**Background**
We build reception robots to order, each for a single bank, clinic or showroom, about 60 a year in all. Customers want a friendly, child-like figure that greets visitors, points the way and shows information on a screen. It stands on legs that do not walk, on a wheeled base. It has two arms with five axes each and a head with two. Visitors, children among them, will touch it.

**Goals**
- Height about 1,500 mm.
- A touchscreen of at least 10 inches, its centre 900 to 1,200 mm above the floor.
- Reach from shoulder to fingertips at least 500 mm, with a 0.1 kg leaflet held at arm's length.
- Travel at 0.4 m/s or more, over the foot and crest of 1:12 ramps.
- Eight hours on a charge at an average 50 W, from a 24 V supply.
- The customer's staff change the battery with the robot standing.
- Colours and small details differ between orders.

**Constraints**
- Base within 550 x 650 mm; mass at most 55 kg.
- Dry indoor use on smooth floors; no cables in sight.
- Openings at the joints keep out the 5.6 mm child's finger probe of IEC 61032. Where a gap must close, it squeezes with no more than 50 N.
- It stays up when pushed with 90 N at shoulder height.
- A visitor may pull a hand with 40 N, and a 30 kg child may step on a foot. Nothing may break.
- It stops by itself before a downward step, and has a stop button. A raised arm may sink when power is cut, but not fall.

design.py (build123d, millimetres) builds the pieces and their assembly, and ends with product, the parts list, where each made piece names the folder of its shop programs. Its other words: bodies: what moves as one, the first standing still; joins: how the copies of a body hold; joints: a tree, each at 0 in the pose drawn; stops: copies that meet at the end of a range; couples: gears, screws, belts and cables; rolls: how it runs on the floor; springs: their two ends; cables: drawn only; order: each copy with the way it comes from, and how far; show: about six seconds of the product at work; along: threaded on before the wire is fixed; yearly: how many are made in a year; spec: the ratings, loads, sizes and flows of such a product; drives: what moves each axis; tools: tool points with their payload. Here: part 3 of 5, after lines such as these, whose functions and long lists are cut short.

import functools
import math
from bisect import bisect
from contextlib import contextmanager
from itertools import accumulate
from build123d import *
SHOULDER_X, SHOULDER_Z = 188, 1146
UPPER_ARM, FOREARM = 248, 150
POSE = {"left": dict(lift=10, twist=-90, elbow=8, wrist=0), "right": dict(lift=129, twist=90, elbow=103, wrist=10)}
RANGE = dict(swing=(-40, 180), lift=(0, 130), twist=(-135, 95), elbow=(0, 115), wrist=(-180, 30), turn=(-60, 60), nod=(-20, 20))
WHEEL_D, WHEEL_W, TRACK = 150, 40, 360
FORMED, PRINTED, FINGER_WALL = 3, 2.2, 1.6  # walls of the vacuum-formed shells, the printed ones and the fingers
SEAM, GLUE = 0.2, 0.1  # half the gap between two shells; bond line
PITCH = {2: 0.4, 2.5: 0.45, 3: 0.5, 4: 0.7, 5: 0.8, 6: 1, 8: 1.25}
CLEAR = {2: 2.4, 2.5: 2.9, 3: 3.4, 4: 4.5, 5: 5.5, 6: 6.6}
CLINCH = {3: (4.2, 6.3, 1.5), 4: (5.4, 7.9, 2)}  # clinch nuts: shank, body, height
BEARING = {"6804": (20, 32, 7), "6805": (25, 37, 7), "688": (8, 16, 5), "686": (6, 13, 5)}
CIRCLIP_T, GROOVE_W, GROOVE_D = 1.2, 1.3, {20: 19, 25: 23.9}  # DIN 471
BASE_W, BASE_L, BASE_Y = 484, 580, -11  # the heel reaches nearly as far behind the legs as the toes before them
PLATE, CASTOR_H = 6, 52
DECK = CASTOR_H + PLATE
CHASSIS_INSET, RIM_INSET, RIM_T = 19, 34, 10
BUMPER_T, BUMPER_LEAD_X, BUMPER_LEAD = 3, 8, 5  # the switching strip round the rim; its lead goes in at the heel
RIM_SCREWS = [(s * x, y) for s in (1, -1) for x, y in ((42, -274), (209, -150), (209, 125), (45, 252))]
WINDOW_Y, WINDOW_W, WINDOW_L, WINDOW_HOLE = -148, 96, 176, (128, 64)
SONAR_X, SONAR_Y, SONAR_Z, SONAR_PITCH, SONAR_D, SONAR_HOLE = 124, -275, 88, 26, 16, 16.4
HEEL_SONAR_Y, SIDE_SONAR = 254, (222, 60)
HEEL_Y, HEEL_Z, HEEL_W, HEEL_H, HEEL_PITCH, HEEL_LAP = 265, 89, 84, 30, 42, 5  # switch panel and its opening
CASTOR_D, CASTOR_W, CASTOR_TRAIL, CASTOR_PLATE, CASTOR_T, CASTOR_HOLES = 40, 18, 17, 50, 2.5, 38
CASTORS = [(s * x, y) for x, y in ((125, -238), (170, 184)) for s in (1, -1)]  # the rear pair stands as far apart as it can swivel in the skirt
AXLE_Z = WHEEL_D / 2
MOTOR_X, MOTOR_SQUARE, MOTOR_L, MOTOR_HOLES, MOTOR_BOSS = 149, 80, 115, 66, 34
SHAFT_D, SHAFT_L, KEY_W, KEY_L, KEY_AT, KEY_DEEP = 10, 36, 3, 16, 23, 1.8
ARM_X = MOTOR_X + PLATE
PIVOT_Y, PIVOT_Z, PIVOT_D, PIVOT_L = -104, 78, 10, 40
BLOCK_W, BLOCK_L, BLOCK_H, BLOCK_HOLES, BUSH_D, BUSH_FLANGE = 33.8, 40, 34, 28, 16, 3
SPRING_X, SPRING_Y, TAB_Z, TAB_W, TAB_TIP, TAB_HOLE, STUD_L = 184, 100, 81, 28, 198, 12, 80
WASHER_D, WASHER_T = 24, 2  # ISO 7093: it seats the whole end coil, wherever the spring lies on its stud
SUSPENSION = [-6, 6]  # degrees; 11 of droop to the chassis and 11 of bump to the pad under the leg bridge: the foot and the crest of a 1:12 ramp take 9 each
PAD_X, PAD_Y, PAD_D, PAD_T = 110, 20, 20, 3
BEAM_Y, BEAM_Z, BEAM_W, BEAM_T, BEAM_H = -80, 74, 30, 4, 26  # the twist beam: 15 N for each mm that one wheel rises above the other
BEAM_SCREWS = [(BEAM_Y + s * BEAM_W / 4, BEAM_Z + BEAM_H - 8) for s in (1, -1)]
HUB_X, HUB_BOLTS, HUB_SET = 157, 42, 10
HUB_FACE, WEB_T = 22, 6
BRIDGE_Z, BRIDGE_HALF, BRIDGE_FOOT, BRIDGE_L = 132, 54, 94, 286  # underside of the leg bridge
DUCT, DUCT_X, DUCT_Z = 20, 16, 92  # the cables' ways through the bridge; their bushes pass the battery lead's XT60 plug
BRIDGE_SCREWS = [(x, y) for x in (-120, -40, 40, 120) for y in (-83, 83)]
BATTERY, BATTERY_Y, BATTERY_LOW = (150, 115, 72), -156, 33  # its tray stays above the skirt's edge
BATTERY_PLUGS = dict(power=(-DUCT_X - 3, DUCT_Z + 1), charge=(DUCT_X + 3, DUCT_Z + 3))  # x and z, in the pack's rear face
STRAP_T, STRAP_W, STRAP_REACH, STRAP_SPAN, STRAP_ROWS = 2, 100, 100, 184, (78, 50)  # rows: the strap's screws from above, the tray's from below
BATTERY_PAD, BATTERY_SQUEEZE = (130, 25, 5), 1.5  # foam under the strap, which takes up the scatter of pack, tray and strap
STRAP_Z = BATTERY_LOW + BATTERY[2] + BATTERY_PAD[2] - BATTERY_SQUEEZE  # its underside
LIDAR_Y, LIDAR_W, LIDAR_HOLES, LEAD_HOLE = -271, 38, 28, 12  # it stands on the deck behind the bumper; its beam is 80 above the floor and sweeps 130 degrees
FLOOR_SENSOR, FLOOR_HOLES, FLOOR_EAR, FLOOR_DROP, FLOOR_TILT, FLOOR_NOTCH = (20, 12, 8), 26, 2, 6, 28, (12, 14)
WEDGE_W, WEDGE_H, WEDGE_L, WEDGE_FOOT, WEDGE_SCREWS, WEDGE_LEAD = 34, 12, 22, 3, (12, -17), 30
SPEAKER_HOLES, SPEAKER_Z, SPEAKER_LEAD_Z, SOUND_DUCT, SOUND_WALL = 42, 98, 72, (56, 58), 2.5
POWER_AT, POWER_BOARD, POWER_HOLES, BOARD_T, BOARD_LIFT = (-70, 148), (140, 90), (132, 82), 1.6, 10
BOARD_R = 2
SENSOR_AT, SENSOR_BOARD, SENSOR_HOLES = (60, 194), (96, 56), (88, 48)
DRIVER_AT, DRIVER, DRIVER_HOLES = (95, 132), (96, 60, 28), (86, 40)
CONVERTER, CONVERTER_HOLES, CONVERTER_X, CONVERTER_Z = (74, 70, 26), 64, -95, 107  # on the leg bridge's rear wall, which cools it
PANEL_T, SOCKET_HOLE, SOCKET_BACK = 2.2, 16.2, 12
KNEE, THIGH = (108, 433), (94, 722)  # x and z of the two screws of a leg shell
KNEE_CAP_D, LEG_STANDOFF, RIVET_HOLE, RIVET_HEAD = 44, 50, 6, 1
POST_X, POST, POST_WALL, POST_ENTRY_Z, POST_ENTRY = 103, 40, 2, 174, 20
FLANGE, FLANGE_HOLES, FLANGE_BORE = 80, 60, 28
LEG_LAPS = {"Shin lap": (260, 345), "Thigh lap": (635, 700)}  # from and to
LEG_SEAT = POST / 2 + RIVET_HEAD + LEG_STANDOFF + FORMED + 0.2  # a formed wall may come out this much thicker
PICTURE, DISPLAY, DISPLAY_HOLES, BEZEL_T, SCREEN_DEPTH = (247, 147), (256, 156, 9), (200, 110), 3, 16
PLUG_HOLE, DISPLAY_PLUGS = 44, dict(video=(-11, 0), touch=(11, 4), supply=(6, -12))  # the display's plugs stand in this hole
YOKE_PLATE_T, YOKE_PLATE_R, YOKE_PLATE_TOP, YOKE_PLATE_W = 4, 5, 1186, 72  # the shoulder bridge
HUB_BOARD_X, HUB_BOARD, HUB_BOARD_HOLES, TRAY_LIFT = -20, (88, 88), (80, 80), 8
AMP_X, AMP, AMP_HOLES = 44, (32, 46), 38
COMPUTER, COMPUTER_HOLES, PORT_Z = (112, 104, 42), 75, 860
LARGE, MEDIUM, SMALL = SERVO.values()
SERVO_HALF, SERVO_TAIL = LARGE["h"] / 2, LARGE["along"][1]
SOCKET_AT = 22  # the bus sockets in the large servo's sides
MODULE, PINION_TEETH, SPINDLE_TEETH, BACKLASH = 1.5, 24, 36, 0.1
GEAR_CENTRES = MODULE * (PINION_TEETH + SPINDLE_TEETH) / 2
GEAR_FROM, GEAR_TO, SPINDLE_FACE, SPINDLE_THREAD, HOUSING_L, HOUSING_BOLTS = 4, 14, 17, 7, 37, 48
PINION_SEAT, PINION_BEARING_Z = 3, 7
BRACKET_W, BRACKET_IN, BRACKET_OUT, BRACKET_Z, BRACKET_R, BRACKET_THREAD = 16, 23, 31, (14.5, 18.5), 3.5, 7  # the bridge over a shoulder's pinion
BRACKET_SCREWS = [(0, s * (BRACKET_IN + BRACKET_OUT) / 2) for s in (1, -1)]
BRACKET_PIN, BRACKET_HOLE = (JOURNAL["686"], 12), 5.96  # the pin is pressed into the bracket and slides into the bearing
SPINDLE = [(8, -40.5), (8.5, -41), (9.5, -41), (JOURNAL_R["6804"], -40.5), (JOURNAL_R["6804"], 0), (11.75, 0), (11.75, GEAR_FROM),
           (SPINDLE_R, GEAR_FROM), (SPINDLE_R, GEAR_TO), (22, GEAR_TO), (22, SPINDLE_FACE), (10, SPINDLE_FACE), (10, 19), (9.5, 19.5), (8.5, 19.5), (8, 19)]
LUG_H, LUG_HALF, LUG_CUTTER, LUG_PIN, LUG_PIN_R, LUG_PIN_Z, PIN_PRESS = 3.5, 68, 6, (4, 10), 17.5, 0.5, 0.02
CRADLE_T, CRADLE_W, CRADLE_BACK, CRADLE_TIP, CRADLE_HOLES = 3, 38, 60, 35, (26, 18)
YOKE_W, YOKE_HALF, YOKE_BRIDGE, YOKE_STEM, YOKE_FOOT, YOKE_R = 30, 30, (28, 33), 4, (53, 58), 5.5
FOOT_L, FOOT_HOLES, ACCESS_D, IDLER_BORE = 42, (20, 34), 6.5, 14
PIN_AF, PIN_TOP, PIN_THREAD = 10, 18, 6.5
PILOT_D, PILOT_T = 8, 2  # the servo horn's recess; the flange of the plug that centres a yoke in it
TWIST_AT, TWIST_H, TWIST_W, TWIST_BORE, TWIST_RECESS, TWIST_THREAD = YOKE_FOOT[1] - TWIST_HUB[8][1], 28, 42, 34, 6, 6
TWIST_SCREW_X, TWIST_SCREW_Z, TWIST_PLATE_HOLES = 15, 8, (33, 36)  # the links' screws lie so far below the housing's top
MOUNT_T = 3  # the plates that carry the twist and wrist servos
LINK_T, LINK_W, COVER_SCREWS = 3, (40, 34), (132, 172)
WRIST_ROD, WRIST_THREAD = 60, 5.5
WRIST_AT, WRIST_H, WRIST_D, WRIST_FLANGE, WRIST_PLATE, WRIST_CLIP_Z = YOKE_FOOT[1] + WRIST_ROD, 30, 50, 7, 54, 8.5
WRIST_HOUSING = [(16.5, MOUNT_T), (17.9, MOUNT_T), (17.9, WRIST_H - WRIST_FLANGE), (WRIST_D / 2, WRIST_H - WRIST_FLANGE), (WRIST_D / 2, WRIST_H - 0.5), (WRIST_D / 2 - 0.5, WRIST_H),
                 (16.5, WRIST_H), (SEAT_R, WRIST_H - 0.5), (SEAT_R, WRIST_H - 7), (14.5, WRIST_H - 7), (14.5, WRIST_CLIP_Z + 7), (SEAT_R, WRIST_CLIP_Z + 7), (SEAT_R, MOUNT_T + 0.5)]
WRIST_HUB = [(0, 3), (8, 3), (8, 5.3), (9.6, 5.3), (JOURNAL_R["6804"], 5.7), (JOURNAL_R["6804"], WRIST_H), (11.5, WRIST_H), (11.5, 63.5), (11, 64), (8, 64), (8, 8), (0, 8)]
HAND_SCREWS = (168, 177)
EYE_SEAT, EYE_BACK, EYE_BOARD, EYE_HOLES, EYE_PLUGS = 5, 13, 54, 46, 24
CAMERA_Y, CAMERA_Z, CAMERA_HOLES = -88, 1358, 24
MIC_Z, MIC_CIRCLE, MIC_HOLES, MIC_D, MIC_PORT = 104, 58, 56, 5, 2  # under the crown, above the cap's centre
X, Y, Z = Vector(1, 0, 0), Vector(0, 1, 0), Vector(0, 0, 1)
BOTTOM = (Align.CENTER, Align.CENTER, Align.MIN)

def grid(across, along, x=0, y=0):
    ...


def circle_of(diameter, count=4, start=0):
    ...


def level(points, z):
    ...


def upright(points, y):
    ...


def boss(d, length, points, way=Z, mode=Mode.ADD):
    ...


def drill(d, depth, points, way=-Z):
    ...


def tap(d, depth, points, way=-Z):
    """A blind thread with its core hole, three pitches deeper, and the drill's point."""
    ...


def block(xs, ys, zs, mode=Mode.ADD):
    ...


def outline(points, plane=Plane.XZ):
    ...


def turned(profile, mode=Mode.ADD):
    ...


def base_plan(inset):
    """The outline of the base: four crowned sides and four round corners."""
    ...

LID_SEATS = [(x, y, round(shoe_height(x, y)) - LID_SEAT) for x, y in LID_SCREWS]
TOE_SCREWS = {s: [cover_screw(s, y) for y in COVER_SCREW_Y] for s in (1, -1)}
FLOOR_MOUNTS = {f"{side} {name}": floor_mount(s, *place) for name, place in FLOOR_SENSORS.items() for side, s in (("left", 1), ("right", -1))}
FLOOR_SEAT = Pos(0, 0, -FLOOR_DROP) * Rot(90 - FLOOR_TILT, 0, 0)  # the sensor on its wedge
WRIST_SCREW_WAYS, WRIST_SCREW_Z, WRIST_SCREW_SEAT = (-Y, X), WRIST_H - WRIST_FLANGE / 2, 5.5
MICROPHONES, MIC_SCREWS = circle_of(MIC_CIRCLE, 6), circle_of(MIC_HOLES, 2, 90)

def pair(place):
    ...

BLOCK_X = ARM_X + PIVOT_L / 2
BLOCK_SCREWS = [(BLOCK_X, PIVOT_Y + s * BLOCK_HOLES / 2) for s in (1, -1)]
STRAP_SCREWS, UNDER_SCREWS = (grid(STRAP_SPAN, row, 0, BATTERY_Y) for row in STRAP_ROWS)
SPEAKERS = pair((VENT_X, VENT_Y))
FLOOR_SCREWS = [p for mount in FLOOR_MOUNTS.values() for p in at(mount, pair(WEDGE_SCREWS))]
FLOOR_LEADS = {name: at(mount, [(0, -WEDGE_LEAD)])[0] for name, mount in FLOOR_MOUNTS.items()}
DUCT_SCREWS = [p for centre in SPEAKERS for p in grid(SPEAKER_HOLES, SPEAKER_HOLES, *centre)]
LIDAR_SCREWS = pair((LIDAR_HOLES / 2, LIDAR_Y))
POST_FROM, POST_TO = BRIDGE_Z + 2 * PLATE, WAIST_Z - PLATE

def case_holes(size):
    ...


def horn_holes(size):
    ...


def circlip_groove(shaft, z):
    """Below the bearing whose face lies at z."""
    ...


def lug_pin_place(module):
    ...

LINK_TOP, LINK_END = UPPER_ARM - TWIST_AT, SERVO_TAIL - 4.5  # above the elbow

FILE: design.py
def make_arm_link():
    top, low = (w / 2 for w in LINK_W)
    with BuildPart() as link:
        with BuildSketch() as sketch:
            side = [(low, LINK_END), (low, LINK_TOP - 3 * TWIST_H), (top, LINK_TOP - TWIST_H), (top, LINK_TOP)]
            Polygon(*side, *[(-x, y) for x, y in side[::-1]], align=None)
            fillet([v for v in sketch.vertices() if v.Y < LINK_END + 1 or v.Y > LINK_TOP - 1], 3)
            for d, places in ((CLEAR[3], pair((TWIST_SCREW_X, LINK_TOP - TWIST_SCREW_Z))), (CLEAR[2.5], pair((LARGE["across"], SERVO_TAIL))),
                              (3, [(0, UPPER_ARM - s) for s in COVER_SCREWS]), (18, [(0, UPPER_ARM - s) for s in (105, 152, 191)])):
                with Locations(*places):
                    Circle(d / 2, mode=Mode.SUBTRACT)
        extrude(amount=LINK_T)
    return link.part


def make_wrist_plate():
    with BuildPart() as plate:
        with BuildSketch():
            Circle(WRIST_PLATE / 2)
            for d, places in ((SMALL["horn"] + 0.5, [(0, 0)]), (CLEAR[2], case_holes(SMALL)), (CLEAR[3], grid(*FOOT_HOLES))):
                with Locations(*places):
                    Circle(d / 2, mode=Mode.SUBTRACT)
        extrude(amount=MOUNT_T)
    return plate.part


def make_wrist_housing():
    """Stands on the wrist plate; its two bearings take a handshake's moment and pull, and the servo only the torque."""
    with BuildPart() as housing:
        turned(WRIST_HOUSING)
        drill(CLEAR[3], WRIST_FLANGE, level(grid(*FOOT_HOLES), WRIST_H))
        for way in (Y, X):
            tap(3, WRIST_THREAD, [way * WRIST_D / 2 + Z * WRIST_SCREW_Z], -way)
    return housing.part


def make_wrist_hub():
    with BuildPart() as hub:
        turned(WRIST_HUB)
        circlip_groove(20, WRIST_CLIP_Z)
        drill(CLEAR[2], 5, level(horn_holes(SMALL), WRIST_HUB[-1][1]))
        drill(3, 12, [(0, 0, s - WRIST_AT) for s in HAND_SCREWS], -X)
    return hub.part


# ================================================================ circuit boards
def make_board(size, holes):
    with BuildPart() as board:
        with BuildSketch():
            RectangleRounded(*size, BOARD_R)
            with GridLocations(*holes, 2, 2):
                Circle(1.6, mode=Mode.SUBTRACT)
        extrude(amount=BOARD_T)
    return board.part


def make_power_board():
    return make_board(POWER_BOARD, POWER_HOLES)


def make_sensor_board():
    return make_board(SENSOR_BOARD, SENSOR_HOLES)


def make_hub_board():
    return make_board(HUB_BOARD, HUB_BOARD_HOLES)


def make_eye_board():
    with BuildPart() as board:
        Cylinder(EYE_BOARD / 2, BOARD_T, align=BOTTOM)
        with GridLocations(0, EYE_HOLES, 1, 2):
            Hole(1.35)
    return board.part


# ================================================================ bought units
HORN_T, HORN_THREAD, CASE_THREAD = 6.5, 5.5, 6


def make_servo_case(size):
    """The case's face under the horn is z = 0, and the tail points along +x."""
    w, h, tail = size["w"], size["h"], size["l"] - size["head"]
    with BuildPart() as case:
        block((-size["head"], tail), (-w / 2, w / 2), (-h, 0))
        chamfer(case.edges().filter_by(Axis.Z), 1)
        drill(size["horn"] + 0.4, HORN_T - size["rise"] + 0.2, [(0, 0, 0)])
        drill(8.1, 12, [(0, 0, 0)])
        drill(size["m"], CASE_THREAD, level(case_holes(size), 0))
        if size is LARGE:
            drill(size["m"], CASE_THREAD, level(case_holes(size)[2:], -h), Z)
            drill(4, 7, [(0, 0, -h)], Z)  # for the idler pin
            block((tail - 1, tail), (-3, 3), (-h / 2 - 6, -h / 2 + 6), Mode.SUBTRACT)  # keyed bus sockets
            for s in (1, -1):
                block((SOCKET_AT - 3, SOCKET_AT + 3), (s * (w / 2 - 1), s * w / 2), (-h / 2 - 6, -h / 2 + 6), Mode.SUBTRACT)
        else:
            for x in (0, tail / 2):
                block((x - 3, x + 3), (-6, 6), (-h, 1 - h), Mode.SUBTRACT)  # keyed bus sockets
    return case.part


def make_servo_horn(size):
    top = size["rise"]
    with BuildPart() as horn:
        turned([(0, -11), (4, -11), (4, top - HORN_T), (size["horn"] / 2, top - HORN_T), (size["horn"] / 2, top), (0, top)])
        drill(size["m"], HORN_THREAD, level(horn_holes(size), top))
        if size is not SMALL:
            drill(PILOT_D, 1.6, [(0, 0, top)])
    return horn.part


def make_gear_motor():
    """The 80 mm gearhead's face is z = 0."""
    with BuildPart() as motor:
        with BuildSketch():
            RectangleRounded(MOTOR_SQUARE, MOTOR_SQUARE, 8)
        extrude(amount=-0.55 * MOTOR_L)
        boss(MOTOR_SQUARE - 4, MOTOR_L, [(0, 0, 0)], -Z)
        boss(MOTOR_BOSS, 3, [(0, 0, 0)])
        drill(SHAFT_D + 0.1, 28, [(0, 0, 3)])
        drill(6, 12, level(grid(MOTOR_HOLES, MOTOR_HOLES), 0))
    return motor.part


def make_motor_shaft():
    with BuildPart() as shaft:
        turned([(0, -24), (SHAFT_D / 2, -24), (SHAFT_D / 2, SHAFT_L - 0.5), (SHAFT_D / 2 - 0.5, SHAFT_L), (0, SHAFT_L)])
        with BuildSketch(Plane.YZ.offset(SHAFT_D / 2 - KEY_DEEP)):
            with Locations((0, KEY_AT)):
                SlotOverall(KEY_L, KEY_W, rotation=90)
        extrude(amount=5, mode=Mode.SUBTRACT)
    return shaft.part


def make_key():
    with BuildPart() as key:
        with BuildSketch():
            SlotOverall(KEY_L, KEY_W)
        extrude(amount=KEY_W)
    return key.part


def make_wheel():
    """The web's inner face is z = 0."""
    r, low = WHEEL_D / 2, TRACK / 2 - WHEEL_W / 2 - HUB_X - HUB_FACE
    high = low + WHEEL_W
    with BuildPart() as wheel:
        turned([(11.05, 0), (r - 18, 0), (r - 18, low), (r, low), (r, high), (r - 18, high), (r - 18, WEB_T), (11.05, WEB_T)])
        fillet([e for e in wheel.edges().filter_by(GeomType.CIRCLE) if e.radius > r - 1], 7)
        drill(CLEAR[5], WEB_T, level(circle_of(HUB_BOLTS, 4, 45), WEB_T))
    return wheel.part


CASTOR_AXLE = Vector(-CASTOR_TRAIL, 0, CASTOR_D / 2 - CASTOR_H)


def make_castor_plate():
    with BuildPart() as plate:
        with BuildSketch():
            RectangleRounded(CASTOR_PLATE, CASTOR_PLATE, 5)
        extrude(amount=-CASTOR_T)
        drill(5.3, CASTOR_T, level(grid(CASTOR_HOLES, CASTOR_HOLES), 0))
        turned([(0, -2), (14, -2), (14, -5), (3, -5), (3, -9.2), (5, -9.2), (5, -10.5), (0, -10.5)])  # ball race and king pin
    return plate.part


def make_castor_fork():
    with BuildPart() as fork:
        with BuildSketch(Plane.XZ):
            with Locations((CASTOR_AXLE.X, CASTOR_AXLE.Z)):
                Circle(6)
            with Locations((0, -9)):
                Rectangle(28, 4)
            make_hull()
        extrude(amount=CASTOR_W / 2 + 3, both=True)
        block((-40, 40), (-CASTOR_W / 2 - 1, CASTOR_W / 2 + 1), (-9, -60), Mode.SUBTRACT)
        boss(28, 2, [(0, 0, -5)], -Z)
        drill(6.2, 5, [(0, 0, -5)])
        boss(5, CASTOR_W + 8, [CASTOR_AXLE - Y * (CASTOR_W / 2 + 4)], Y)
    return fork.part


def make_castor_wheel():
    with BuildPart() as wheel:
        boss(CASTOR_D, CASTOR_W, [CASTOR_AXLE - Y * CASTOR_W / 2], Y)
        fillet(wheel.edges().filter_by(GeomType.CIRCLE), 3)
        boss(12, CASTOR_W + 1.6, [CASTOR_AXLE - Y * (CASTOR_W / 2 + 0.8)], Y)
        drill(5.2, 40, [CASTOR_AXLE - Y * 20], Y)
    return wheel.part


def make_battery():
    with BuildPart() as battery:
        Box(*BATTERY)
        fillet(battery.edges(), 4)
        for x, z in BATTERY_PLUGS.values():  # keyed sockets
            z -= BATTERY_LOW + BATTERY[2] / 2
            block((x - 8, x + 8), (BATTERY[1] / 2 - 1, BATTERY[1] / 2), (z - 4.5, z + 4.5), Mode.SUBTRACT)
    return battery.part


def make_finned(size, holes, hole):
    """A module in a finned case, on a 3 mm base with screw holes at both ends."""
    w, d, h = size
    with BuildPart() as module:
        Box(w, d, 3, align=BOTTOM)
        Box(w - 20, d, h, align=BOTTOM)
        with Locations(*[(0, k * d / 8, h - 4) for k in range(-3, 4)]):
            Box(w, 3, 4, align=BOTTOM, mode=Mode.SUBTRACT)
        drill(hole, 3, level(holes, 3))
    return module.part


def make_wheel_driver():
    return make_finned(DRIVER, grid(*DRIVER_HOLES), CLEAR[4])


def make_converter():
    return make_finned(CONVERTER, pair((CONVERTER_HOLES / 2, 0)), CLEAR[4])


def make_computer():
    w, d, h = COMPUTER
    with BuildPart() as computer:
        Box(w, d, h, align=BOTTOM)
        fillet(computer.edges().filter_by(Axis.Z), 5)
        with Locations(*[(0, k * 8, h - 6) for k in range(-5, 6)]):
            Box(w - 44, 4, 6, align=BOTTOM, mode=Mode.SUBTRACT)
        drill(4, 8, level(grid(COMPUTER_HOLES, COMPUTER_HOLES), 0), Z)  # VESA 75
    return computer.part


def make_display():
    w, h, t = DISPLAY
    with BuildPart() as display:
        block((-w / 2, w / 2), (-h / 2, h / 2), (-t, 0))
        block((-25, 25), (-35, 35), (-t - 6, -t))  # driver board; its HDMI, USB and supply sockets face backward
        for (x, y), (a, b) in zip(DISPLAY_PLUGS.values(), ((2.3, 7), (1.3, 4.2), (2, 2))):
            block((x - a, x + a), (y - b, y + b), (-t - 6, -t - 5), Mode.SUBTRACT)
        drill(3, 5, level(grid(*DISPLAY_HOLES), -t), Z)
    return display.part


def make_lidar():
    with BuildPart() as lidar:
        with BuildSketch():
            RectangleRounded(LIDAR_W, LIDAR_W, 4)
        extrude(amount=-11)
        turned([(0, -11), (17.5, -11), (17.5, -29), (15, -32), (0, -32)])
        drill(2.5, 6, level(pair((LIDAR_HOLES / 2, 0)), 0))
    return lidar.part


def make_sonar():
    with BuildPart() as sonar:
        block((-22.5, 22.5), (-10, 10), (-BOARD_T, 0))
        boss(SONAR_D, 15, level(pair((SONAR_PITCH / 2, 0)), 0))
        drill(SONAR_D - 3, 1, level(pair((SONAR_PITCH / 2, 0)), 15))
    return sonar.part


def make_floor_sensor():
    """Looks along -z through its window; its lead leaves from the recess in its back."""
    w, d, h = FLOOR_SENSOR
    with BuildPart() as sensor:
        block((-w / 2, w / 2), (-d / 2, d / 2), (-h, 0))
        with BuildSketch():
            SlotOverall(FLOOR_HOLES + 8, 8)
        extrude(amount=-FLOOR_EAR)
        drill(8, 2, [(0, 0, 0)])
        drill(6, 0.5, [(0, 0, -h)], Z)
        drill(CLEAR[2], FLOOR_EAR, level(pair((FLOOR_HOLES / 2, 0)), 0))
    return sensor.part


def make_bumper_strip():
    """As laid round the rim; its ends meet at the heel."""
    with BuildPart() as bumper:
        with BuildSketch():
            add(base_plan(-BUMPER_T - GLUE))
            add(base_plan(-GLUE), mode=Mode.SUBTRACT)
            with Locations((0, BASE_Y + BASE_L / 2)):
                Rectangle(1, 20, mode=Mode.SUBTRACT)
        extrude(amount=RIM_T)
    return bumper.part


def make_bump_pad():
    with BuildPart() as pad:
        turned([(0, 0), (PAD_D / 2, 0), (0.42 * PAD_D, -PAD_T), (0, -PAD_T)])
    return pad.part


def make_presence_sensor():
    with BuildPart() as sensor:
        Box(32, 24, 8, align=BOTTOM)
        turned([(0, 8), (11, 8), (10, 14), (6, 18), (0, 19)])
    return sensor.part


def make_speaker():
    with BuildPart() as speaker:
        with BuildSketch():
            RectangleRounded(52, 52, 5)
        extrude(amount=1)
        turned([(0, 0), (23.5, 0), (16, -18), (20, -18), (20, -32), (0, -32)])
        turned([(0, 1), (22, 1), (8, -9), (0, -6)], Mode.SUBTRACT)
        drill(CLEAR[3], 1, level(grid(SPEAKER_HOLES, SPEAKER_HOLES), 1))
    return speaker.part

def make_amplifier():
    with BuildPart() as amplifier:
        Box(*AMP, BOARD_T, align=BOTTOM)
        Box(AMP[0] - 4, AMP[1] - 20, 12, align=BOTTOM)
        with GridLocations(0, AMP_HOLES, 1, 2):
            Hole(1.6)
    return amplifier.part


def make_camera():
    with BuildPart() as camera:
        block((-15, 15), (-10, 10), (-BOARD_T, 0))
        turned([(0, 0), (6, 0), (6, 8), (2, 13), (0, 13)])
        drill(CLEAR[2], BOARD_T, level(pair((CAMERA_HOLES / 2, 0)), 0))
    return camera.part


def make_microphones():
    with BuildPart() as array:
        Cylinder(35, BOARD_T, align=BOTTOM)
        boss(MIC_D, 2, level(MICROPHONES, BOARD_T))
        drill(CLEAR[2], BOARD_T, level(MIC_SCREWS, BOARD_T))
    return array.part


def make_socket():
    """GX16, its flange behind the panel at z = 0."""
    with BuildPart() as socket:
        turned([(0, 1), (6.6, 1), (6.6, 11.5), (8, 11.5), (8, 0), (9.5, 0), (9.5, -2.5), (8, -2.5), (8, -7.5), (0, -7.5)])
        boss(2, 21, level(circle_of(7.6, 4, 45), -SOCKET_BACK))
    return socket.part


def make_grommet(hole, bore, t):
    r, lip = hole / 2, 0.625 * hole
    with BuildPart() as grommet:
        turned([(bore / 2, 2), (lip, 2), (lip, 0), (r, 0), (r, -t), (lip, -t), (lip, -t - 2), (bore / 2, -t - 2)])
    return grommet.part


def make_cable_bush(hole, grip, skirt=0.5):
    """Slit into four fingers, whose barbs catch behind the hole."""
    r, end = hole / 2 - 0.05, -grip - 1.2 - skirt
    with BuildPart() as bush:
        turned([(r - 0.95, -grip), (r - 0.7, end), (r - 0.2, end), (r - 0.1, end + skirt), (r + 0.65, -grip - 0.3), (r + 0.65, -grip), (r, -grip), (r, 0),
                (r + 1.5, 0), (r + 1.5, 1.5), (r - 0.2, 1.5), (r - 0.95, 0.7)])
        with Locations((0, 0, end), Location((0, 0, end), 90)):
            Box(2 * hole, 1.5, min(-end, 12), align=BOTTOM, mode=Mode.SUBTRACT)
    return bush.part


# ================================================================ standard parts
HEADS = {"ISO4762": {2: (3.8, 2), 2.5: (4.5, 2.5), 3: (5.5, 3), 4: (7, 4), 5: (8.5, 5), 6: (10, 6)},
         "ISO7380": {3: (5.7, 1.65), 4: (7.6, 2.2), 5: (9.5, 2.75), 6: (10.5, 3.3)}, "TAPPING": {2.2: (4.2, 1.8), 2.9: (5.5, 2.4), 4.2: (8, 3.5)}}
SCREW_KINDS = {"Cap screw": "ISO4762", "Button screw": "ISO7380", "Tapping screw": "TAPPING"}


def hexagon(across, z, height, mode=Mode.ADD):
    extrude(outline(circle_of(across / math.cos(math.pi / 6), 6), Plane.XY.offset(z)), height, dir=Z, mode=mode)


def make_screw(name):
    kind, size = name.rsplit(" ", 1)
    d, length = map(float, size.lstrip("M").split("x"))
    across, high = HEADS[SCREW_KINDS[kind]][d]
    r = across / 2
    crown = [(r, 0.9 * high), (r - 0.1 * high, high)] if kind == "Cap screw" else [(r, 0.25 * high), (0.85 * r, 0.65 * high), (0.5 * r, high)]
    tip = [(0.1 * d, -length), (d / 2, 0.8 * d - length)] if kind == "Tapping screw" else [(0.38 * d, -length), (d / 2, 0.12 * d - length)]
    with BuildPart() as screw:
        turned([(0, -length), *tip, (d / 2, 0), (r, 0), *crown, (0, high)])
        if kind == "Tapping screw":
            with Locations((0, 0, high), Location((0, 0, high), 90)):
                Box(d, 0.22 * d, 1.3 * high, mode=Mode.SUBTRACT)
        else:
            hexagon((0.8 if kind == "Cap screw" else 0.62) * d, 0.4 * high, high, Mode.SUBTRACT)
    return screw.part


def make_set_screw():
    with BuildPart() as screw:
        turned([(0, -6), (1.55, -6), (2, -5.5), (2, 0), (0, 0)])
        hexagon(2, -2, 2, Mode.SUBTRACT)
    return screw.part


def make_shoulder_screw(d, length, m, thread, head, high):
    """ISO 7379; the shoulder's end is z = 0."""
    with BuildPart() as screw:
        turned([(0, -thread), (m / 2, -thread), (m / 2, 0), (d / 2, 0), (d / 2, length), (head / 2, length), (head / 2, length + high), (0, length + high)])
        hexagon(d / 2, length + high - 4, 4, Mode.SUBTRACT)
    return screw.part


def make_nut(d, across, high):
    with BuildPart() as nut:
        hexagon(across, 0, high)
        Hole(d / 2)
    return nut.part


def make_ring(bore, outside, low, high):
    with BuildPart() as ring:
        turned([(bore / 2, low), (outside / 2, low), (outside / 2, high), (bore / 2, high)])
    return ring.part


def make_circlip(shaft=20):
    r = GROOVE_D[shaft] / 2
    with BuildPart() as clip:
        with BuildSketch():
            with Locations((0, 0.4)):
                Circle(r + 2.2)
            with Locations((0, -r - 1.5)):
                RectangleRounded(11.6, 4.6, 1.5)
            Circle(r, mode=Mode.SUBTRACT)
            with Locations((0, -r - 1.5)):
                Rectangle(3.6, 8, mode=Mode.SUBTRACT)
            with Locations(*pair((3.8, -r - 1.7))):
                Circle(1, mode=Mode.SUBTRACT)
        extrude(amount=CIRCLIP_T)
    return clip.part


def make_dowel(d, length):
    r, c = d / 2, d / 10
    with BuildPart() as dowel:
        turned([(0, 0), (r - c, 0), (r, c), (r, length - c), (r - c, length), (0, length)])
    return dowel.part


def make_bush():
    with BuildPart() as bush:
        turned([(PIVOT_D / 2 + 0.02, BUSH_FLANGE), (11, BUSH_FLANGE), (11, 0), (BUSH_D / 2, 0), (BUSH_D / 2, -7), (PIVOT_D / 2 + 0.02, -7)])
    return bush.part


def make_clinch_nut(d):
    shank, body, high = CLINCH[d]
    with BuildPart() as nut:
        turned([(d / 2, -0.9), (shank / 2, -0.9), (shank / 2, 0), (body / 2, 0), (body / 2, high), (d / 2, high)])
    return nut.part


STANDOFF, ROD_THREAD, RIVET_THREAD = {3: (5.5, 6), 4: (7, 10)}, 10, (-3.2, -7.7)  # across flats and stud


def make_standoff(d, length):
    r, p, (across, stud) = d / 2, PITCH[d], STANDOFF[d]
    with BuildPart() as standoff:
        turned([(0, -stud), (r - 0.6 * p, -stud), (r, 0.6 * p - stud), (r, -1.5 * p), (r - 0.65 * p, -1.5 * p), (r - 0.65 * p, 0), (0.51 * across, 0), (0.59 * across, 0.08 * across),
                (0.59 * across, length - 0.08 * across), (0.51 * across, length), (r, length), (r, length - stud), (0, length - stud)])
        with BuildSketch(Plane.XY.offset(-stud)):
            RegularPolygon(across / 2, 6, major_radius=False, rotation=30)
        extrude(amount=stud + length, mode=Mode.INTERSECT)
    return standoff.part


def make_forearm_rod():
    with BuildPart() as rod:
        hexagon(STANDOFF[3][0], 0, WRIST_ROD)
        drill(3, ROD_THREAD, [(0, 0, WRIST_ROD)])
        drill(3, ROD_THREAD, [(0, 0, 0)], Z)
    return rod.part


def make_rivet_nut():
    """As set, with its collar behind the post's wall."""
    r, (collar, end) = RIVET_HOLE / 2, RIVET_THREAD
    with BuildPart() as nut:
        turned([(2.35, RIVET_HEAD), (4.5, RIVET_HEAD), (4.5, 0), (r, 0), (r, -POST_WALL), (1.35 * r, -POST_WALL), (1.35 * r, collar), (r - 0.05, collar),
                (r - 0.05, end), (2, end), (2, collar), (2.35, collar)])
    return nut.part


def ball_track(r, width):
    """Where the balls run in the inner ring, which ties the two rings together."""
    return [(r, 0.3 * width), (r - 0.5, 0.4 * width), (r - 0.5, 0.6 * width), (r, 0.7 * width)]


def make_inner_ring(size):
    bore, outside, width = BEARING[size]
    land = (bore + 0.32 * (outside - bore)) / 2
    with BuildPart() as ring:
        turned([(bore / 2, 0), (land, 0), *ball_track(land, width), (land, width), (bore / 2, width)])
    return ring.part


def make_outer_ring(size):
    """With its balls and shields."""
    bore, outside, width = BEARING[size]
    shield, race = (bore + 0.32 * (outside - bore)) / 2 + 0.05, (outside - 0.32 * (outside - bore)) / 2
    with BuildPart() as ring:
        turned([(shield, 0.3), (race, 0.3), (race, 0), (outside / 2, 0), (outside / 2, width), (race, width), (race, width - 0.3), (shield, width - 0.3), *ball_track(shield, width)[::-1]])
    return ring.part


# ================================================================ main switch and stop button
ROCKER_HOLE = 23  # hole in the panel
ROCKER_BEZEL = 26  # bezel's diameter
ROCKER_LIP = 2.2  # bezel's height above the panel
ROCKER_PANEL_MIN = 0.8  # thinnest panel
ROCKER_PANEL_MAX = 2.5  # thickest panel
ROCKER_DEPTH = 17  # body behind the panel's front, without terminals
ROCKER_BALL = 19.2  # rocker's diameter
ROCKER_TIP = 10  # rocker's tilt to either side
ROCKER_TABS = [(0, -3.5), (0, 3.5)]  # terminals' places
ROCKER_TAB = 6.3  # terminals' width
ROCKER_TAB_T = 0.8  # terminals' thickness
ROCKER_TAB_L = 8  # terminals' length


def make_rocker_body():
    r, down = ROCKER_HOLE / 2 - 0.15, (Align.CENTER, Align.CENTER, Align.MAX)
    with BuildPart() as body:
        Cylinder(ROCKER_BEZEL / 2, ROCKER_LIP, align=(Align.CENTER, Align.CENTER, Align.MIN))
        fillet(body.edges().group_by(Axis.Z)[-1], ROCKER_LIP / 2)
        Cylinder(r, ROCKER_DEPTH, align=down)
        with BuildSketch(Plane.XZ):
            for s in (-1, 1):
                with BuildLine():
                    Polyline((s * (r - 1), -ROCKER_PANEL_MIN), (s * (r + 0.15), -ROCKER_PANEL_MIN), (s * (r + 0.9), -ROCKER_PANEL_MAX - 0.4), (s * (r - 0.2), -ROCKER_DEPTH + 1), (s * (r - 1), -ROCKER_DEPTH + 1), close=True)
                make_face()
        extrude(amount=2.5, both=True)  # sprung wings: their slope grips the hole's back edge at any panel thickness
        Sphere(ROCKER_BALL / 2 + 0.2, mode=Mode.SUBTRACT)  # the seat that the rocker tips in
        with Locations(*[(x, y, 0.5 - ROCKER_DEPTH) for x, y in ROCKER_TABS]):
            Box(ROCKER_TAB, ROCKER_TAB_T, ROCKER_TAB_L + 0.5, align=down)
        with Locations(*[Location((x, y, 3 - ROCKER_DEPTH - ROCKER_TAB_L), (90, 0, 0)) for x, y in ROCKER_TABS]):
            Cylinder(ROCKER_TAB / 6, 2, mode=Mode.SUBTRACT)
    return body.part


def make_rocker_rocker():
    r, up = ROCKER_BALL / 2, ROCKER_LIP - 0.2
    with BuildPart() as rocker:
        with Locations(Location((0, 0, 0), (ROCKER_TIP, 0, 0))):
            Sphere(r)  # a ball cut to a rocker, so that it tips in its seat without a gap
            with Locations((0, 0, -r / 2)):
                Box(2 * r, 2 * r, r, align=(Align.CENTER, Align.CENTER, Align.MAX), mode=Mode.SUBTRACT)
            for side, align in ((1, Align.MIN), (-1, Align.MAX)):
                with Locations(Location((0, 0, up), (side * ROCKER_TIP, 0, 0))):
                    Box(3 * r, 3 * r, 2 * r, align=(Align.CENTER, align, Align.MIN), mode=Mode.SUBTRACT)
            with Locations(Location((0, 0, up), (ROCKER_TIP, 0, 0))):
                with Locations((0, r / 2, 0)):
                    Box(r / 12, r / 3, 0.4, mode=Mode.SUBTRACT)  # I
            with Locations(Location((0, 0, up), (-ROCKER_TIP, 0, 0))):
                with Locations((0, -r / 2, 0)):
                    Torus(r / 6, r / 24, mode=Mode.SUBTRACT)  # O
    return rocker.part


STOP_D = 22  # threaded body in the hole
STOP_COLLAR = 29.5  # collar diameter
STOP_COLLAR_H = 11  # collar height
STOP_HEAD = 40  # mushroom head diameter
STOP_HEAD_H = 19  # head height
STOP_RISE = 39  # head's top above the panel
STOP_TRAVEL = 5  # travel to the latch
STOP_PANEL = 2  # panel thickness that it is drawn for
STOP_MAX_PANEL = 5  # thickest panel
STOP_NUT = 29  # fixing ring diameter
STOP_NUT_H = 6  # fixing ring height
STOP_DEEP = 47  # depth behind the panel's front
STOP_BLOCK_W = 10  # width of one contact block
STOP_BLOCK_L = 38  # length of the contact blocks
STOP_BLOCKS = 2  # contact blocks side by side
STOP_SCREW = 5.5  # head of a terminal screw, turned from behind


def make_stop_body():
    with BuildPart() as body:
        Cylinder(STOP_COLLAR / 2, STOP_COLLAR_H, align=(Align.CENTER, Align.CENTER, Align.MIN))
        fillet(body.edges().group_by(Axis.Z)[-1], 1.2)
        Cylinder(STOP_D / 2, STOP_MAX_PANEL + STOP_NUT_H + 2, rotation=(180, 0, 0), align=(Align.CENTER, Align.CENTER, Align.MIN))
        with Locations((0, 0, STOP_COLLAR_H)):
            Cylinder(0.41 * STOP_D + 0.15, 2 * STOP_TRAVEL + 2, mode=Mode.SUBTRACT)  # the head's stem slides here
    return body.part


def make_stop_head():
    with BuildPart() as head:
        with Locations((0, 0, STOP_RISE - STOP_HEAD_H / 2)):
            Cylinder(STOP_HEAD / 2, STOP_HEAD_H)
        fillet(head.edges().group_by(Axis.Z)[-1], 0.5 * STOP_HEAD_H)
        fillet(head.edges().group_by(Axis.Z)[0], 1.5)
        with Locations((0, 0, STOP_COLLAR_H - 0.8)):
            Cylinder(0.41 * STOP_D, STOP_RISE - STOP_COLLAR_H - 2, align=(Align.CENTER, Align.CENTER, Align.MIN))
        with BuildSketch(Plane.XY.offset(STOP_RISE)):  # arrows that show the way to turn
            for a in (0, 120, 240):
                SlotArc(CenterArc((0, 0), 0.19 * STOP_HEAD, a, 60), 0.035 * STOP_HEAD)
                with Locations(Location((0.19 * STOP_HEAD * math.cos(math.radians(a)), 0.19 * STOP_HEAD * math.sin(math.radians(a)), 0), (0, 0, a + 30))):
                    RegularPolygon(0.07 * STOP_HEAD, 3)
        extrude(amount=-0.7, mode=Mode.SUBTRACT)
    return head.part


def make_stop_nut():
    with BuildPart() as nut:
        with Locations((0, 0, -STOP_PANEL - STOP_NUT_H / 2)):
            Cylinder(STOP_NUT / 2, STOP_NUT_H)
            with PolarLocations(STOP_NUT / 2, 12):
                Cylinder(0.05 * STOP_NUT, STOP_NUT_H, mode=Mode.SUBTRACT)
            Cylinder(STOP_D / 2, STOP_NUT_H, mode=Mode.SUBTRACT)
    return nut.part


def make_stop_contacts():
    top = -STOP_MAX_PANEL - STOP_NUT_H - 2
    with BuildPart() as contacts:
        with Locations((0, 0, top - 3)):
            Box(STOP_COLLAR, STOP_COLLAR, 6)  # coupling on the body's end
        fillet(contacts.edges().filter_by(Axis.Z), 2)
        with Locations((0, 0, (top - 6 - STOP_DEEP) / 2)):
            with GridLocations(STOP_BLOCK_W, 0, STOP_BLOCKS, 1):
                Box(STOP_BLOCK_W - 0.3, STOP_BLOCK_L, STOP_DEEP + top - 6)
        with GridLocations(STOP_BLOCK_W, STOP_BLOCK_L, STOP_BLOCKS, 2):
            with Locations((0, 0, 8 - STOP_DEEP)):
                Box(4.5, 12, 4.5, mode=Mode.SUBTRACT)  # the wire goes in at the block's end
        with GridLocations(STOP_BLOCK_W, STOP_BLOCK_L - 10, STOP_BLOCKS, 2):
            with Locations((0, 0, -STOP_DEEP)):
                Cylinder(STOP_SCREW / 2 + 0.5, 6, mode=Mode.SUBTRACT)
            with Locations((0, 0, 2.2 - STOP_DEEP)):
                Cylinder(STOP_SCREW / 2, 2.4)  # terminal screw, sunk
            with Locations((0, 0, 1 - STOP_DEEP)):
                Box(STOP_SCREW, 1, 1.6, mode=Mode.SUBTRACT)
    return contacts.part


# ================================================================ places, bodies and order of assembly
COPIES, BODIES, JOINS, ORDER = {}, {"base": []}, [], []
JOINTS, STOPS, COUPLES, DRIVES, SPRINGS, TOOLS, WHEELS = [], [], [], [], [], [], []
BENCH, HERE, BACK = [ORDER], Location(), Rot(0, 0, 180)
SIDES = {"left": 1, "right": -1}
RATING = {  # at the joint: N m rated and peak, degrees a second; a servo is rated at a third of its stall torque, and its peak is what its current limit gives
    "swing": (4.7, 8, 60), "lift": (3.5, 8, 60), "twist": (1, 3, 90), "elbow": (3.5, 4.2, 90), "wrist": (0.3, 1, 120),
    "turn": (4.7, 5.6, 60), "nod": (3.5, 4.2, 45), "wheel": (7, 14, 360),
}


def spot(frame, *point):
    return (frame * Pos(*point)).position


def heading(frame, way):
    return spot(frame, *way) - frame.position


def facing(point, way, across=None):
    return Plane(point, x_dir=across, z_dir=way).location


def copy(name, place, body="base"):
    COPIES.setdefault(name, []).append(place)
    BODIES.setdefault(body, []).append(tag := f"{name}-{len(COPIES[name])}")
    return tag


def step(copies, *moves):
    """The moves lead from the copies' place outward; the first thing on a bench needs none."""
    way = {} if not BENCH[-1] else {"path": moves} if len(moves) > 1 else {"from": moves[0].normalized(), "travel": moves[0].length}
    BENCH[-1].append({"put": copies, **way})


def put(name, place, *moves, body="base", **joins):
    """One copy and its step, with moves in its own frame."""
    tag = copy(name, place, body)
    step([tag], *[heading(place, m) for m in moves])
    JOINS.extend([tag, other, kind] for kind, other in joins.items())
    return tag


def several(name, frame, points, way, body="base", travel=60, **joins):
    """Screws, nuts or standoffs whose own z points along way, and which come from there."""
    tags = [copy(name, frame * facing(p, way), body) for p in points]
    step(tags, heading(frame, way) * travel)
    JOINS.extend([tag, other, kind] for tag in tags for kind, other in joins.items())
    return tags


@contextmanager
def group(name, *moves):
    BENCH.append([])
    yield
    ORDER.append({"group": name, "steps": BENCH.pop()})
    step(["@" + name], *moves)


def hinge(name, on, moves, frame, axis, **more):
    JOINTS.append({"name": name, "type": "hinge", "on": on, "moves": moves, "at": frame.position, "axis": heading(frame, axis), **more})


def driven(name, on, moves, frame, axis, motor, pose=0):
    kind = name.split()[1]
    hinge(name, on, moves, frame, axis, **({"range": [end - pose for end in RANGE[kind]]} if kind in RANGE else {}))
    DRIVES.append({"joint": name, "by": motor, **dict(zip(("rated", "peak", "speed"), RATING[kind])), "brake": False})


def servo(size, place, turn, on, moves, move):
    parts = [copy(f"{size} servo", place, on), copy(f"{size} servo horn", place * Rot(0, 0, turn), moves)]
    step(parts, heading(place, move))
    return parts


def bearing(size, place, housing, outer, inner, side=1):
    """Pressed into its housing by its outer ring."""
    rings = [copy(f"Bearing {size} outer ring", place, outer), copy(f"Bearing {size} inner ring", place, inner)]
    step(rings, heading(place, Z) * 30 * side)
    JOINS.append([rings[0], housing, "press"])


# ---------------------------------------------------------------- base
def castor(k, place):
    name = f"castor {k}"
    parts = [copy("Castor plate", place), copy("Castor fork", place, name + " fork"), copy("Castor wheel", place, name + " wheel")]
    step(parts, Z * -60)
    several("Button screw M5x8", place, level(grid(CASTOR_HOLES, CASTOR_HOLES), -CASTOR_T), -Z)
    hinge(name + " swivel", "base", name + " fork", place, Z)
    hinge(name + " wheel", name + " fork", name + " wheel", place * Pos(CASTOR_AXLE), Y)
    WHEELS.append([name + " wheel", parts[2]])


def wheel_drive(side, s, bridge):
    arm, wheel, out = f"{side} swing arm", f"{side} wheel", X * s
    axle = lambda x: facing((s * x, 0, AXLE_Z), out, Z)
    pivot = lambda x, way=out: facing((s * x, PIVOT_Y, PIVOT_Z), way)
    pad = put("Bump pad", Pos(s * PAD_X, PAD_Y, BRIDGE_Z), Z * -20, glue=bridge)
    with group(f"{side} drive", out * 230):
        plate = put(f"{side.title()} swing arm", HERE, body=arm)
        motor = [copy("Gear motor", axle(MOTOR_X), arm), copy("Gear motor shaft", axle(MOTOR_X), wheel)]
        step(motor, out * -60)
        several("Cap screw M6x16", axle(ARM_X), level(grid(MOTOR_HOLES, MOTOR_HOLES), 0), Z, arm)
        put("Key", axle(MOTOR_X) * facing((SHAFT_D / 2 - KEY_DEEP, 0, KEY_AT), X, Z), Z * 60, body=wheel)
        put("Wheel hub", axle(HUB_X), Z * 60, body=wheel)
        several("Set screw M4x6", axle(HUB_X), [(SHAFT_D / 2 - KEY_DEEP + KEY_W + 6, 0, HUB_SET)], X, wheel)  # bears on the key
        tyre = put("Drive wheel", axle(HUB_X + HUB_FACE), Z * 60, body=wheel)
        several("Cap screw M5x12", axle(HUB_X + HUB_FACE), level(circle_of(HUB_BOLTS, 4, 45), WEB_T), Z, wheel)
        with group(f"{side} pivot", out * 60):
            holder = put("Pivot block", Pos(s * BLOCK_X, PIVOT_Y, DECK))
            for end in (1, -1):
                put("Pivot bush", pivot(BLOCK_X + end * BLOCK_W / 2, out * end), Z * 20, press=holder)
        put("Pivot screw", pivot(ARM_X), Z * 70, body=arm)
        put("Nut M8", pivot(MOTOR_X, -out), Z * 20, body=arm)
    several("Cap screw M6x40", HERE, [(s * x, y, DECK + BLOCK_H) for x, y in BLOCK_SCREWS], Z)
    stud = Pos(s * SPRING_X, SPRING_Y, 0)
    spring = put("Spring", stud * Pos(0, 0, TAB_Z + PLATE), Z * 60)
    put("Washer M8", stud * Pos(0, 0, DECK + STUD_L - WASHER_T), Z * 50)
    put("Spring stud", stud * Pos(0, 0, DECK), Z * 110)
    SPRINGS.append({"copy": spring, "from": ["base", spot(stud, 0, 0, DECK + STUD_L - WASHER_T)], "to": [arm, spot(stud, 0, 0, TAB_Z + PLATE)]})
    # the left hinge swings both arms, and the right one twists the beam between them; the floor holds each against its spring
    carrier, twist = ("base", {}) if s > 0 else ("left swing arm", {"flexes": "Twist beam-1"})
    hinge(f"{side} suspension", carrier, arm, pivot(ARM_X, Z), X, range=SUSPENSION, holds_by="load", **twist)
    STOPS.extend([{"joint": f"{side} suspension", "at": SUSPENSION[0], "between": [plate, "Chassis-1"]},
                  {"joint": f"{side} suspension", "at": SUSPENSION[1], "between": [motor[0], pad]}])
    driven(wheel, arm, wheel, axle(TRACK / 2), Z * s, motor)
    WHEELS.append([wheel, tyre])


BATTERY_Z = BATTERY_LOW + BATTERY[2] / 2
PRESENCE_AT = Pos(0, WINDOW_Y, STRAP_Z + STRAP_T)
POWER_PLACE, SENSOR_PLACE = (Pos(*centre, DECK + BOARD_LIFT) for centre in (POWER_AT, SENSOR_AT))
SWITCH_AT, SOCKET_PLACE = facing((-HEEL_PITCH / 2, HEEL_Y, HEEL_Z), Y, X), facing((HEEL_PITCH / 2, HEEL_Y - PANEL_T, HEEL_Z), Y, X)
SONARS = {f"{side} {end}": facing((s * SONAR_X, y, SONAR_Z), way, X) for end, y, way in (("toe", SONAR_Y, -Y), ("heel", HEEL_SONAR_Y, Y)) for side, s in SIDES.items()}
SONARS |= {f"{side} side": facing((s * SIDE_SONAR[0], SIDE_SONAR[1], SONAR_Z), X * s, Y) for side, s in SIDES.items()}
CONVERTER_AT = facing((CONVERTER_X, BRIDGE_HALF + PLATE, CONVERTER_Z), Y, X)


def build_base():
    chassis = put("Chassis", Pos(0, 0, CASTOR_H))
    several("Chassis bush", HERE, level(FLOOR_LEADS.values(), DECK), Z, travel=30, snap=chassis)
    for name, mount in FLOOR_MOUNTS.items():
        with group(f"{name} floor sensor", Z * -30):
            put("Sensor wedge", mount)
            put("Floor sensor", mount * FLOOR_SEAT, Z * -20)
            several("Tapping screw 2.2x6.5", mount * FLOOR_SEAT, level(pair((FLOOR_HOLES / 2, 0)), -FLOOR_EAR), -Z, travel=20)
    several("Button screw M3x8", HERE, level(FLOOR_SCREWS, CASTOR_H - WEDGE_FOOT), -Z)
    for k, (x, y) in enumerate(CASTORS, 1):
        castor(k, Pos(x, y, CASTOR_H) * Rot(0, 0, -90))
    put("Battery tray", Pos(0, BATTERY_Y, CASTOR_H) * Rot(180, 0, 0), Z * 60)
    several("Button screw M5x8", HERE, level(UNDER_SCREWS, CASTOR_H - STRAP_T), -Z)
    for (side, s), centre in zip(SIDES.items(), SPEAKERS):
        with group(f"{side} speaker", Z * 60):
            put(f"{side.title()} speaker duct", HERE)
            put("Speaker", Pos(*centre, SPEAKER_Z), Z * 130)
            several("Tapping screw 2.9x9.5", HERE, level(grid(SPEAKER_HOLES, SPEAKER_HOLES, *centre), SPEAKER_Z + 1), Z, travel=100)
    several("Tapping screw 2.9x13", HERE, level(DUCT_SCREWS, CASTOR_H), -Z)
    for name, place, holes in (("Power board", POWER_PLACE, POWER_HOLES), ("Sensor board", SENSOR_PLACE, SENSOR_HOLES)):
        several("Standoff M3x10", place, level(grid(*holes), -BOARD_LIFT), Z, travel=70)
        put(name, place, Z * 60)
        several("Button screw M3x6", place, level(grid(*holes), BOARD_T), Z)
    put("Wheel driver", Pos(*DRIVER_AT, DECK), Z * 70)
    several("Button screw M4x8", Pos(*DRIVER_AT, DECK), level(grid(*DRIVER_HOLES), 3), Z, travel=70)
    with group("bridge", Z * 110):
        bridge = put("Leg bridge", HERE)
        for s in (1, -1):
            several("Bridge bush", HERE, upright(pair((DUCT_X, DUCT_Z)), s * (BRIDGE_HALF + PLATE)), Y * s, travel=20, snap=bridge)
    several("Cap screw M6x12", HERE, level(BRIDGE_SCREWS, DECK + PLATE), Z, travel=100)
    for side, s in SIDES.items():
        wheel_drive(side, s, bridge)
    put("Twist beam", HERE, Z * 80, body="left swing arm")
    for side, s in SIDES.items():
        several("Cap screw M6x10", HERE, [(s * (MOTOR_X - BEAM_T), y, z) for y, z in BEAM_SCREWS], X * -s, f"{side} swing arm", 30)
    put("Converter", CONVERTER_AT, Y * -80)
    several("Button screw M4x8", CONVERTER_AT, level(pair((CONVERTER_HOLES / 2, 0)), 3), Z)
    for side, turn in zip(SIDES, (HERE, BACK)):
        place = turn * Pos(POST_X, 0, 0)
        with group(f"{side} post", Z * 50):
            post = put("Leg post", place)
            put("Foot flange", place * Pos(0, 0, POST_FROM - PLATE), Z * -20, weld=post)  # MAG fillet welds, 3 mm, all round
            put("Hip flange", place * Pos(0, 0, POST_TO), Z * 20, weld=post)
            put("Post grommet", place * facing((0, -POST / 2, POST_ENTRY_Z), -Y), Z * 30, snap=post)  # after the coat, like the rivet nuts
            for s in (1, -1):
                several("Rivet nut", turn, upright([KNEE, THIGH], s * POST / 2), Y * s, travel=20, stake=post)
        several("Cap screw M6x12", place, level(grid(FLANGE_HOLES, FLANGE_HOLES), POST_FROM), Z)
    with group("base cover", Z * 830):
        cover = put("Base cover", HERE)
        for name in ("left heel", "right heel", "left side", "right side"):
            put("Sonar", SONARS[name], Z * -30, glue=cover)
        with group("switch panel", Y * -40):
            panel = put("Switch panel", HERE, glue=cover)
            switch = [copy("Main switch", SWITCH_AT), copy("Main switch rocker", SWITCH_AT, "rocker")]
            step(switch, Y * 40)
            JOINS.append([switch[0], panel, "snap"])
            put("Charge socket", SOCKET_PLACE, Z * -50)
            put("Charge socket nut", SOCKET_PLACE * Pos(0, 0, PANEL_T), Z * 20)
        with group("lid frame", Z * -200):
            frame = put("Lid frame", HERE, glue=cover)
            several("Insert M4x6", HERE, LID_SEATS, Z, travel=30, press=frame)  # melted in
        rim = put("Rim", Pos(0, 0, DECK), Z * -30, glue=cover)
        put("Skirt", HERE, Z * -30, glue=rim)
        put("Bumper strip", Pos(0, 0, DECK), Z * -50, glue=rim)
        for side, s in SIDES.items():
            with group(f"{side} rail", X * -60 * s):
                rail = put(f"{side.title()} cover rail", HERE, glue=rim)
                for seat in TOE_SCREWS[s]:
                    several("Insert M4x6", seat.location, [(0, 0, -FORMED - 2 * SEAM)], Z, travel=20, press=rail)  # melted in
    hinge("main switch", "base", "rocker", SWITCH_AT, -X, range=[0, 2 * ROCKER_TIP], holds_by=switch)
    several("Tapping screw 4.2x16", HERE, level(RIM_SCREWS, CASTOR_H), -Z)
    put("Lidar", Pos(0, LIDAR_Y, DECK) * Rot(180, 0, 0), Z * -60)
    several("Cap screw M2.5x10", HERE, level(LIDAR_SCREWS, CASTOR_H), -Z)
    put("Heel lid", HERE, Z * 130)
    several("Button screw M4x10", Pos(0, 0, 3), LID_SEATS, Z)


def close_toe():
    """The battery goes in last, the way that it is changed."""
    put("Battery", Pos(0, BATTERY_Y, BATTERY_Z), Z * 110, Y * -220)
    with group("battery strap", Z * 90, Y * -220):
        strap = put("Battery strap", Pos(0, BATTERY_Y, DECK))
        put("Battery pad", Pos(0, BATTERY_Y, STRAP_Z - BATTERY_PAD[2]), Z * -60, glue=strap)
        put("Presence sensor", PRESENCE_AT, Z * 30, glue=strap)  # foam tape
    several("Button screw M5x8", HERE, level(STRAP_SCREWS, DECK + STRAP_T), Z)
    with group("toe cover", Y * -320):
        cover = put("Toe cover", HERE)
        put("Sensor window", HERE, Z * 130, glue=cover)
        for side in SIDES:
            put("Sonar", SONARS[f"{side} toe"], Z * -30, glue=cover)
    for seat in TOE_SCREWS[1] + TOE_SCREWS[-1]:
        several("Button screw M4x10", seat.location, [(0, 0, 0.1)], Z, travel=20)


def build_legs():
    seats = [(s * x, z) for s in (1, -1) for x, z in (KNEE, THIGH)]
    for turn in (HERE, BACK):
        several("Standoff M4x50", turn, upright(seats, -POST / 2 - RIVET_HEAD), -Y)
    way_out = lambda s: (Vector(-0.7 * s, 0, 14), Y * -320)  # up along the leg, out of the ankle hole, and away
    for k, turn in enumerate((HERE, BACK), 1):
        with group(f"leg shell {k}", *[heading(turn, move) for move in way_out(1)]):
            shell = put("Leg shell A", turn)
            for name in LEG_LAPS:
                put(name, turn, Y * 100, glue=shell)
        several("Button screw M4x8", turn, upright(seats[:2], -LEG_SEAT), -Y)
    for turn in (HERE, BACK):
        put("Leg shell B", turn, *way_out(-1))
        several("Button screw M4x8", turn, upright(seats[2:], -LEG_SEAT), -Y)
    put("Left knee cap", HERE, Y * -40, glue="Leg shell A-1")
    put("Right knee cap", HERE, Y * -40, glue="Leg shell B-1")


# ---------------------------------------------------------------- joints
def gear_module(place, turn, joint, body):
    """A servo, a pinion and a hollow spindle on the shoulder bridge; gives the frame of the hinge that it carries."""
    motor, pinion_body, module = place * Pos(GEAR_CENTRES, 0, 0), joint + " pinion", joint.split()[0]
    with group(joint + " housing", heading(place, -Z) * 10, Y * -90):
        housing = put("Spindle housing", place)
        for z, end in ((-BEARING["6804"][2], 1), (-HOUSING_L, -1)):
            bearing("6804", place * Pos(0, 0, z), housing, "base", body, end)
    several("Button screw M4x10", place, level(circle_of(HOUSING_BOLTS, 4, 45), 0), Z)
    mesh = 180 / PINION_TEETH
    parts = servo("Large", motor * Pos(0, 0, -YOKE_PLATE_T) * Rot(0, 0, turn), mesh - turn, "base", pinion_body, Z * -30)
    several("Cap screw M2.5x8", motor * Rot(0, 0, turn), level(case_holes(LARGE), 0), Z)
    with group(pinion_body, heading(place, Z) * 30):
        pinion = put("Pinion", motor * Rot(0, 0, mesh), body=pinion_body)
        if module in SIDES:  # the neck's pinion holds up no weight, and goes without
            bearing("686", motor * Pos(0, 0, PINION_BEARING_Z), pinion, pinion_body, "base")
    several("Cap screw M2.5x8", motor * Rot(0, 0, mesh), level(horn_holes(LARGE), PINION_SEAT), Z, pinion_body)
    if module in SIDES:
        with group(joint + " bracket", heading(place, Z) * 30):
            bracket = put("Pinion bracket", motor)
            put("Bracket pin", motor * Pos(0, 0, BRACKET_Z[1] - BRACKET_PIN[1]), Z * 20, press=bracket)
        several("Button screw M4x10", motor, level(BRACKET_SCREWS, -YOKE_PLATE_T), -Z)
    with group(joint + " spindle", heading(place, Z) * 70):
        spindle = put("Spindle", place, body=body)
        put("Stop pin", place * Pos(*lug_pin_place(module), LUG_PIN_Z), Z * -60, body=body, press=spindle)
        put("Spindle liner", place * facing((0, 0, SPINDLE[1][1]), -Z), Z * 70, body=body, snap=spindle)
    put("Circlip", place * Pos(0, 0, -HOUSING_L - CIRCLIP_T), Z * -12, body=body, snap=spindle)
    frame = place * facing((0, 0, SPINDLE_FACE + CRADLE_BACK), -X, -Z)
    put("Cradle", frame, X * -30, body=body)
    several("Button screw M4x8", frame, [(CRADLE_BACK - CRADLE_T, y, z) for z, y in grid(*CRADLE_HOLES)], -X, body)
    axis = Z * -SIDES[module] if module in SIDES else Z
    driven(joint, "base", body, frame * facing((0, 0, 0), -X), axis, parts)
    hinge(pinion_body, "base", pinion_body, motor, axis)
    COUPLES.append({"follows": pinion_body, "drive": joint, "ratio": -SPINDLE_TEETH / PINION_TEETH, "between": [pinion, spindle]})
    return frame


def hinge_servo(frame, angle, on, moves):
    """Held by its tail between two cheeks; angle is the yoke's, about y."""
    parts = servo("Large", frame * Pos(0, -SERVO_HALF, 0) * Rot(90, 0, 0), -angle, on, moves, X * -40)
    for s in (1, -1):
        several("Cap screw M2.5x8", frame, upright(case_holes(LARGE)[2:], s * (SERVO_HALF + CRADLE_T)), Y * s, on)
    return parts


def yoke_on(frame, on, moves):
    """The yoke, with its idler bearing, on what it carries."""
    yoke = put("Yoke", frame, Z * 30, body=moves)
    several("Cap screw M3x10", frame, level(grid(*FOOT_HOLES), -YOKE_FOOT[0]), Z, moves, 80)
    bearing("688", frame * facing((0, YOKE_HALF - BEARING["688"][2], 0), Y), yoke, moves, on)


def close_hinge(frame, yoke, on, moves):
    """The pilot centres the yoke, the idler pin goes in free of strain, and the horn's screws come last."""
    put("Horn pilot", yoke * facing((0, -YOKE_HALF, 0), -Y, X), Z * 60, body=moves)
    put("Idler pin", frame * facing((0, SERVO_HALF, 0), Y, X), Z * 60, body=on)
    several("Cap screw M2.5x12", yoke, upright(horn_holes(LARGE), -YOKE_HALF - PILOT_T), -Y, moves)


def close_ball(name, frame, screws, body):
    put(f"{name} ball, idler half", frame, Y * 70, body=body)
    several("Button screw M3x10", frame, [(0, SERVO_HALF + PIN_TOP + 4.5, 0)], Y, body)
    put(f"{name} ball, horn half", frame, Y * -70, body=body)
    several("Tapping screw 2.9x13", frame, upright(screws, -4), -Y, body, 80)


def arm_frames(side):
    """Shoulder, its yoke, upper arm at the shoulder, upper arm at the elbow, forearm, hand."""
    pose, s = POSE[side], SIDES[side]
    shoulder = Pos(s * SHOULDER_X, 0, SHOULDER_Z) * Rot(0, 0, 90 + 90 * s)
    yoke = shoulder * Rot(0, pose["lift"], 0)
    upper = yoke * Rot(0, 0, 180 + s * (pose["twist"] - 90))
    elbow = upper * Pos(0, 0, -UPPER_ARM)
    fore = elbow * Rot(0, -pose["elbow"], 0)
    return shoulder, yoke, upper, elbow, fore, fore * Rot(0, 0, s * pose["wrist"])

def forearm(side):
    """Wrist unit, rods and elbow yoke."""
    *_, fore, hand = arm_frames(side)
    upper_body, body, hand_body = (f"{side} {link}" for link in ("upper arm", "forearm", "hand"))
    wrist, hub = (frame * Pos(0, 0, -WRIST_AT) * Rot(180, 0, 0) for frame in (fore, hand))
    housing = put("Wrist housing", wrist, body=body)
    for z, end in ((WRIST_H - BEARING["6804"][2], 1), (WRIST_CLIP_Z, -1)):
        bearing("6804", wrist * Pos(0, 0, z), housing, body, hand_body, end)
    shaft = put("Wrist hub", hub, Z * 40, body=hand_body)
    put("Circlip", hub * Pos(0, 0, WRIST_CLIP_Z - CIRCLIP_T), Z * -12, body=hand_body, snap=shaft)
    with group(f"{side} wrist servo", heading(wrist, -Z) * 30):
        put("Wrist plate", wrist, body=body)
        motor = servo("Small", wrist, -SIDES[side] * POSE[side]["wrist"], body, hand_body, Z * -30)
        several("Cap screw M2x8", wrist, level(case_holes(SMALL), MOUNT_T), Z, body)
    several("Cap screw M2x10", hub, level(horn_holes(SMALL), WRIST_HUB[-1][1]), Z, hand_body, 70)
    several("Forearm rod", fore, level(grid(*FOOT_HOLES), -WRIST_AT), Z, body, 40)
    several("Cap screw M3x35", wrist, level(grid(*FOOT_HOLES), WRIST_H), Z, body, 70)
    driven(f"{side} wrist", body, hand_body, hand * Pos(0, 0, -FOREARM), Z * SIDES[side], motor, POSE[side]["wrist"])
    yoke_on(fore, upper_body, body)
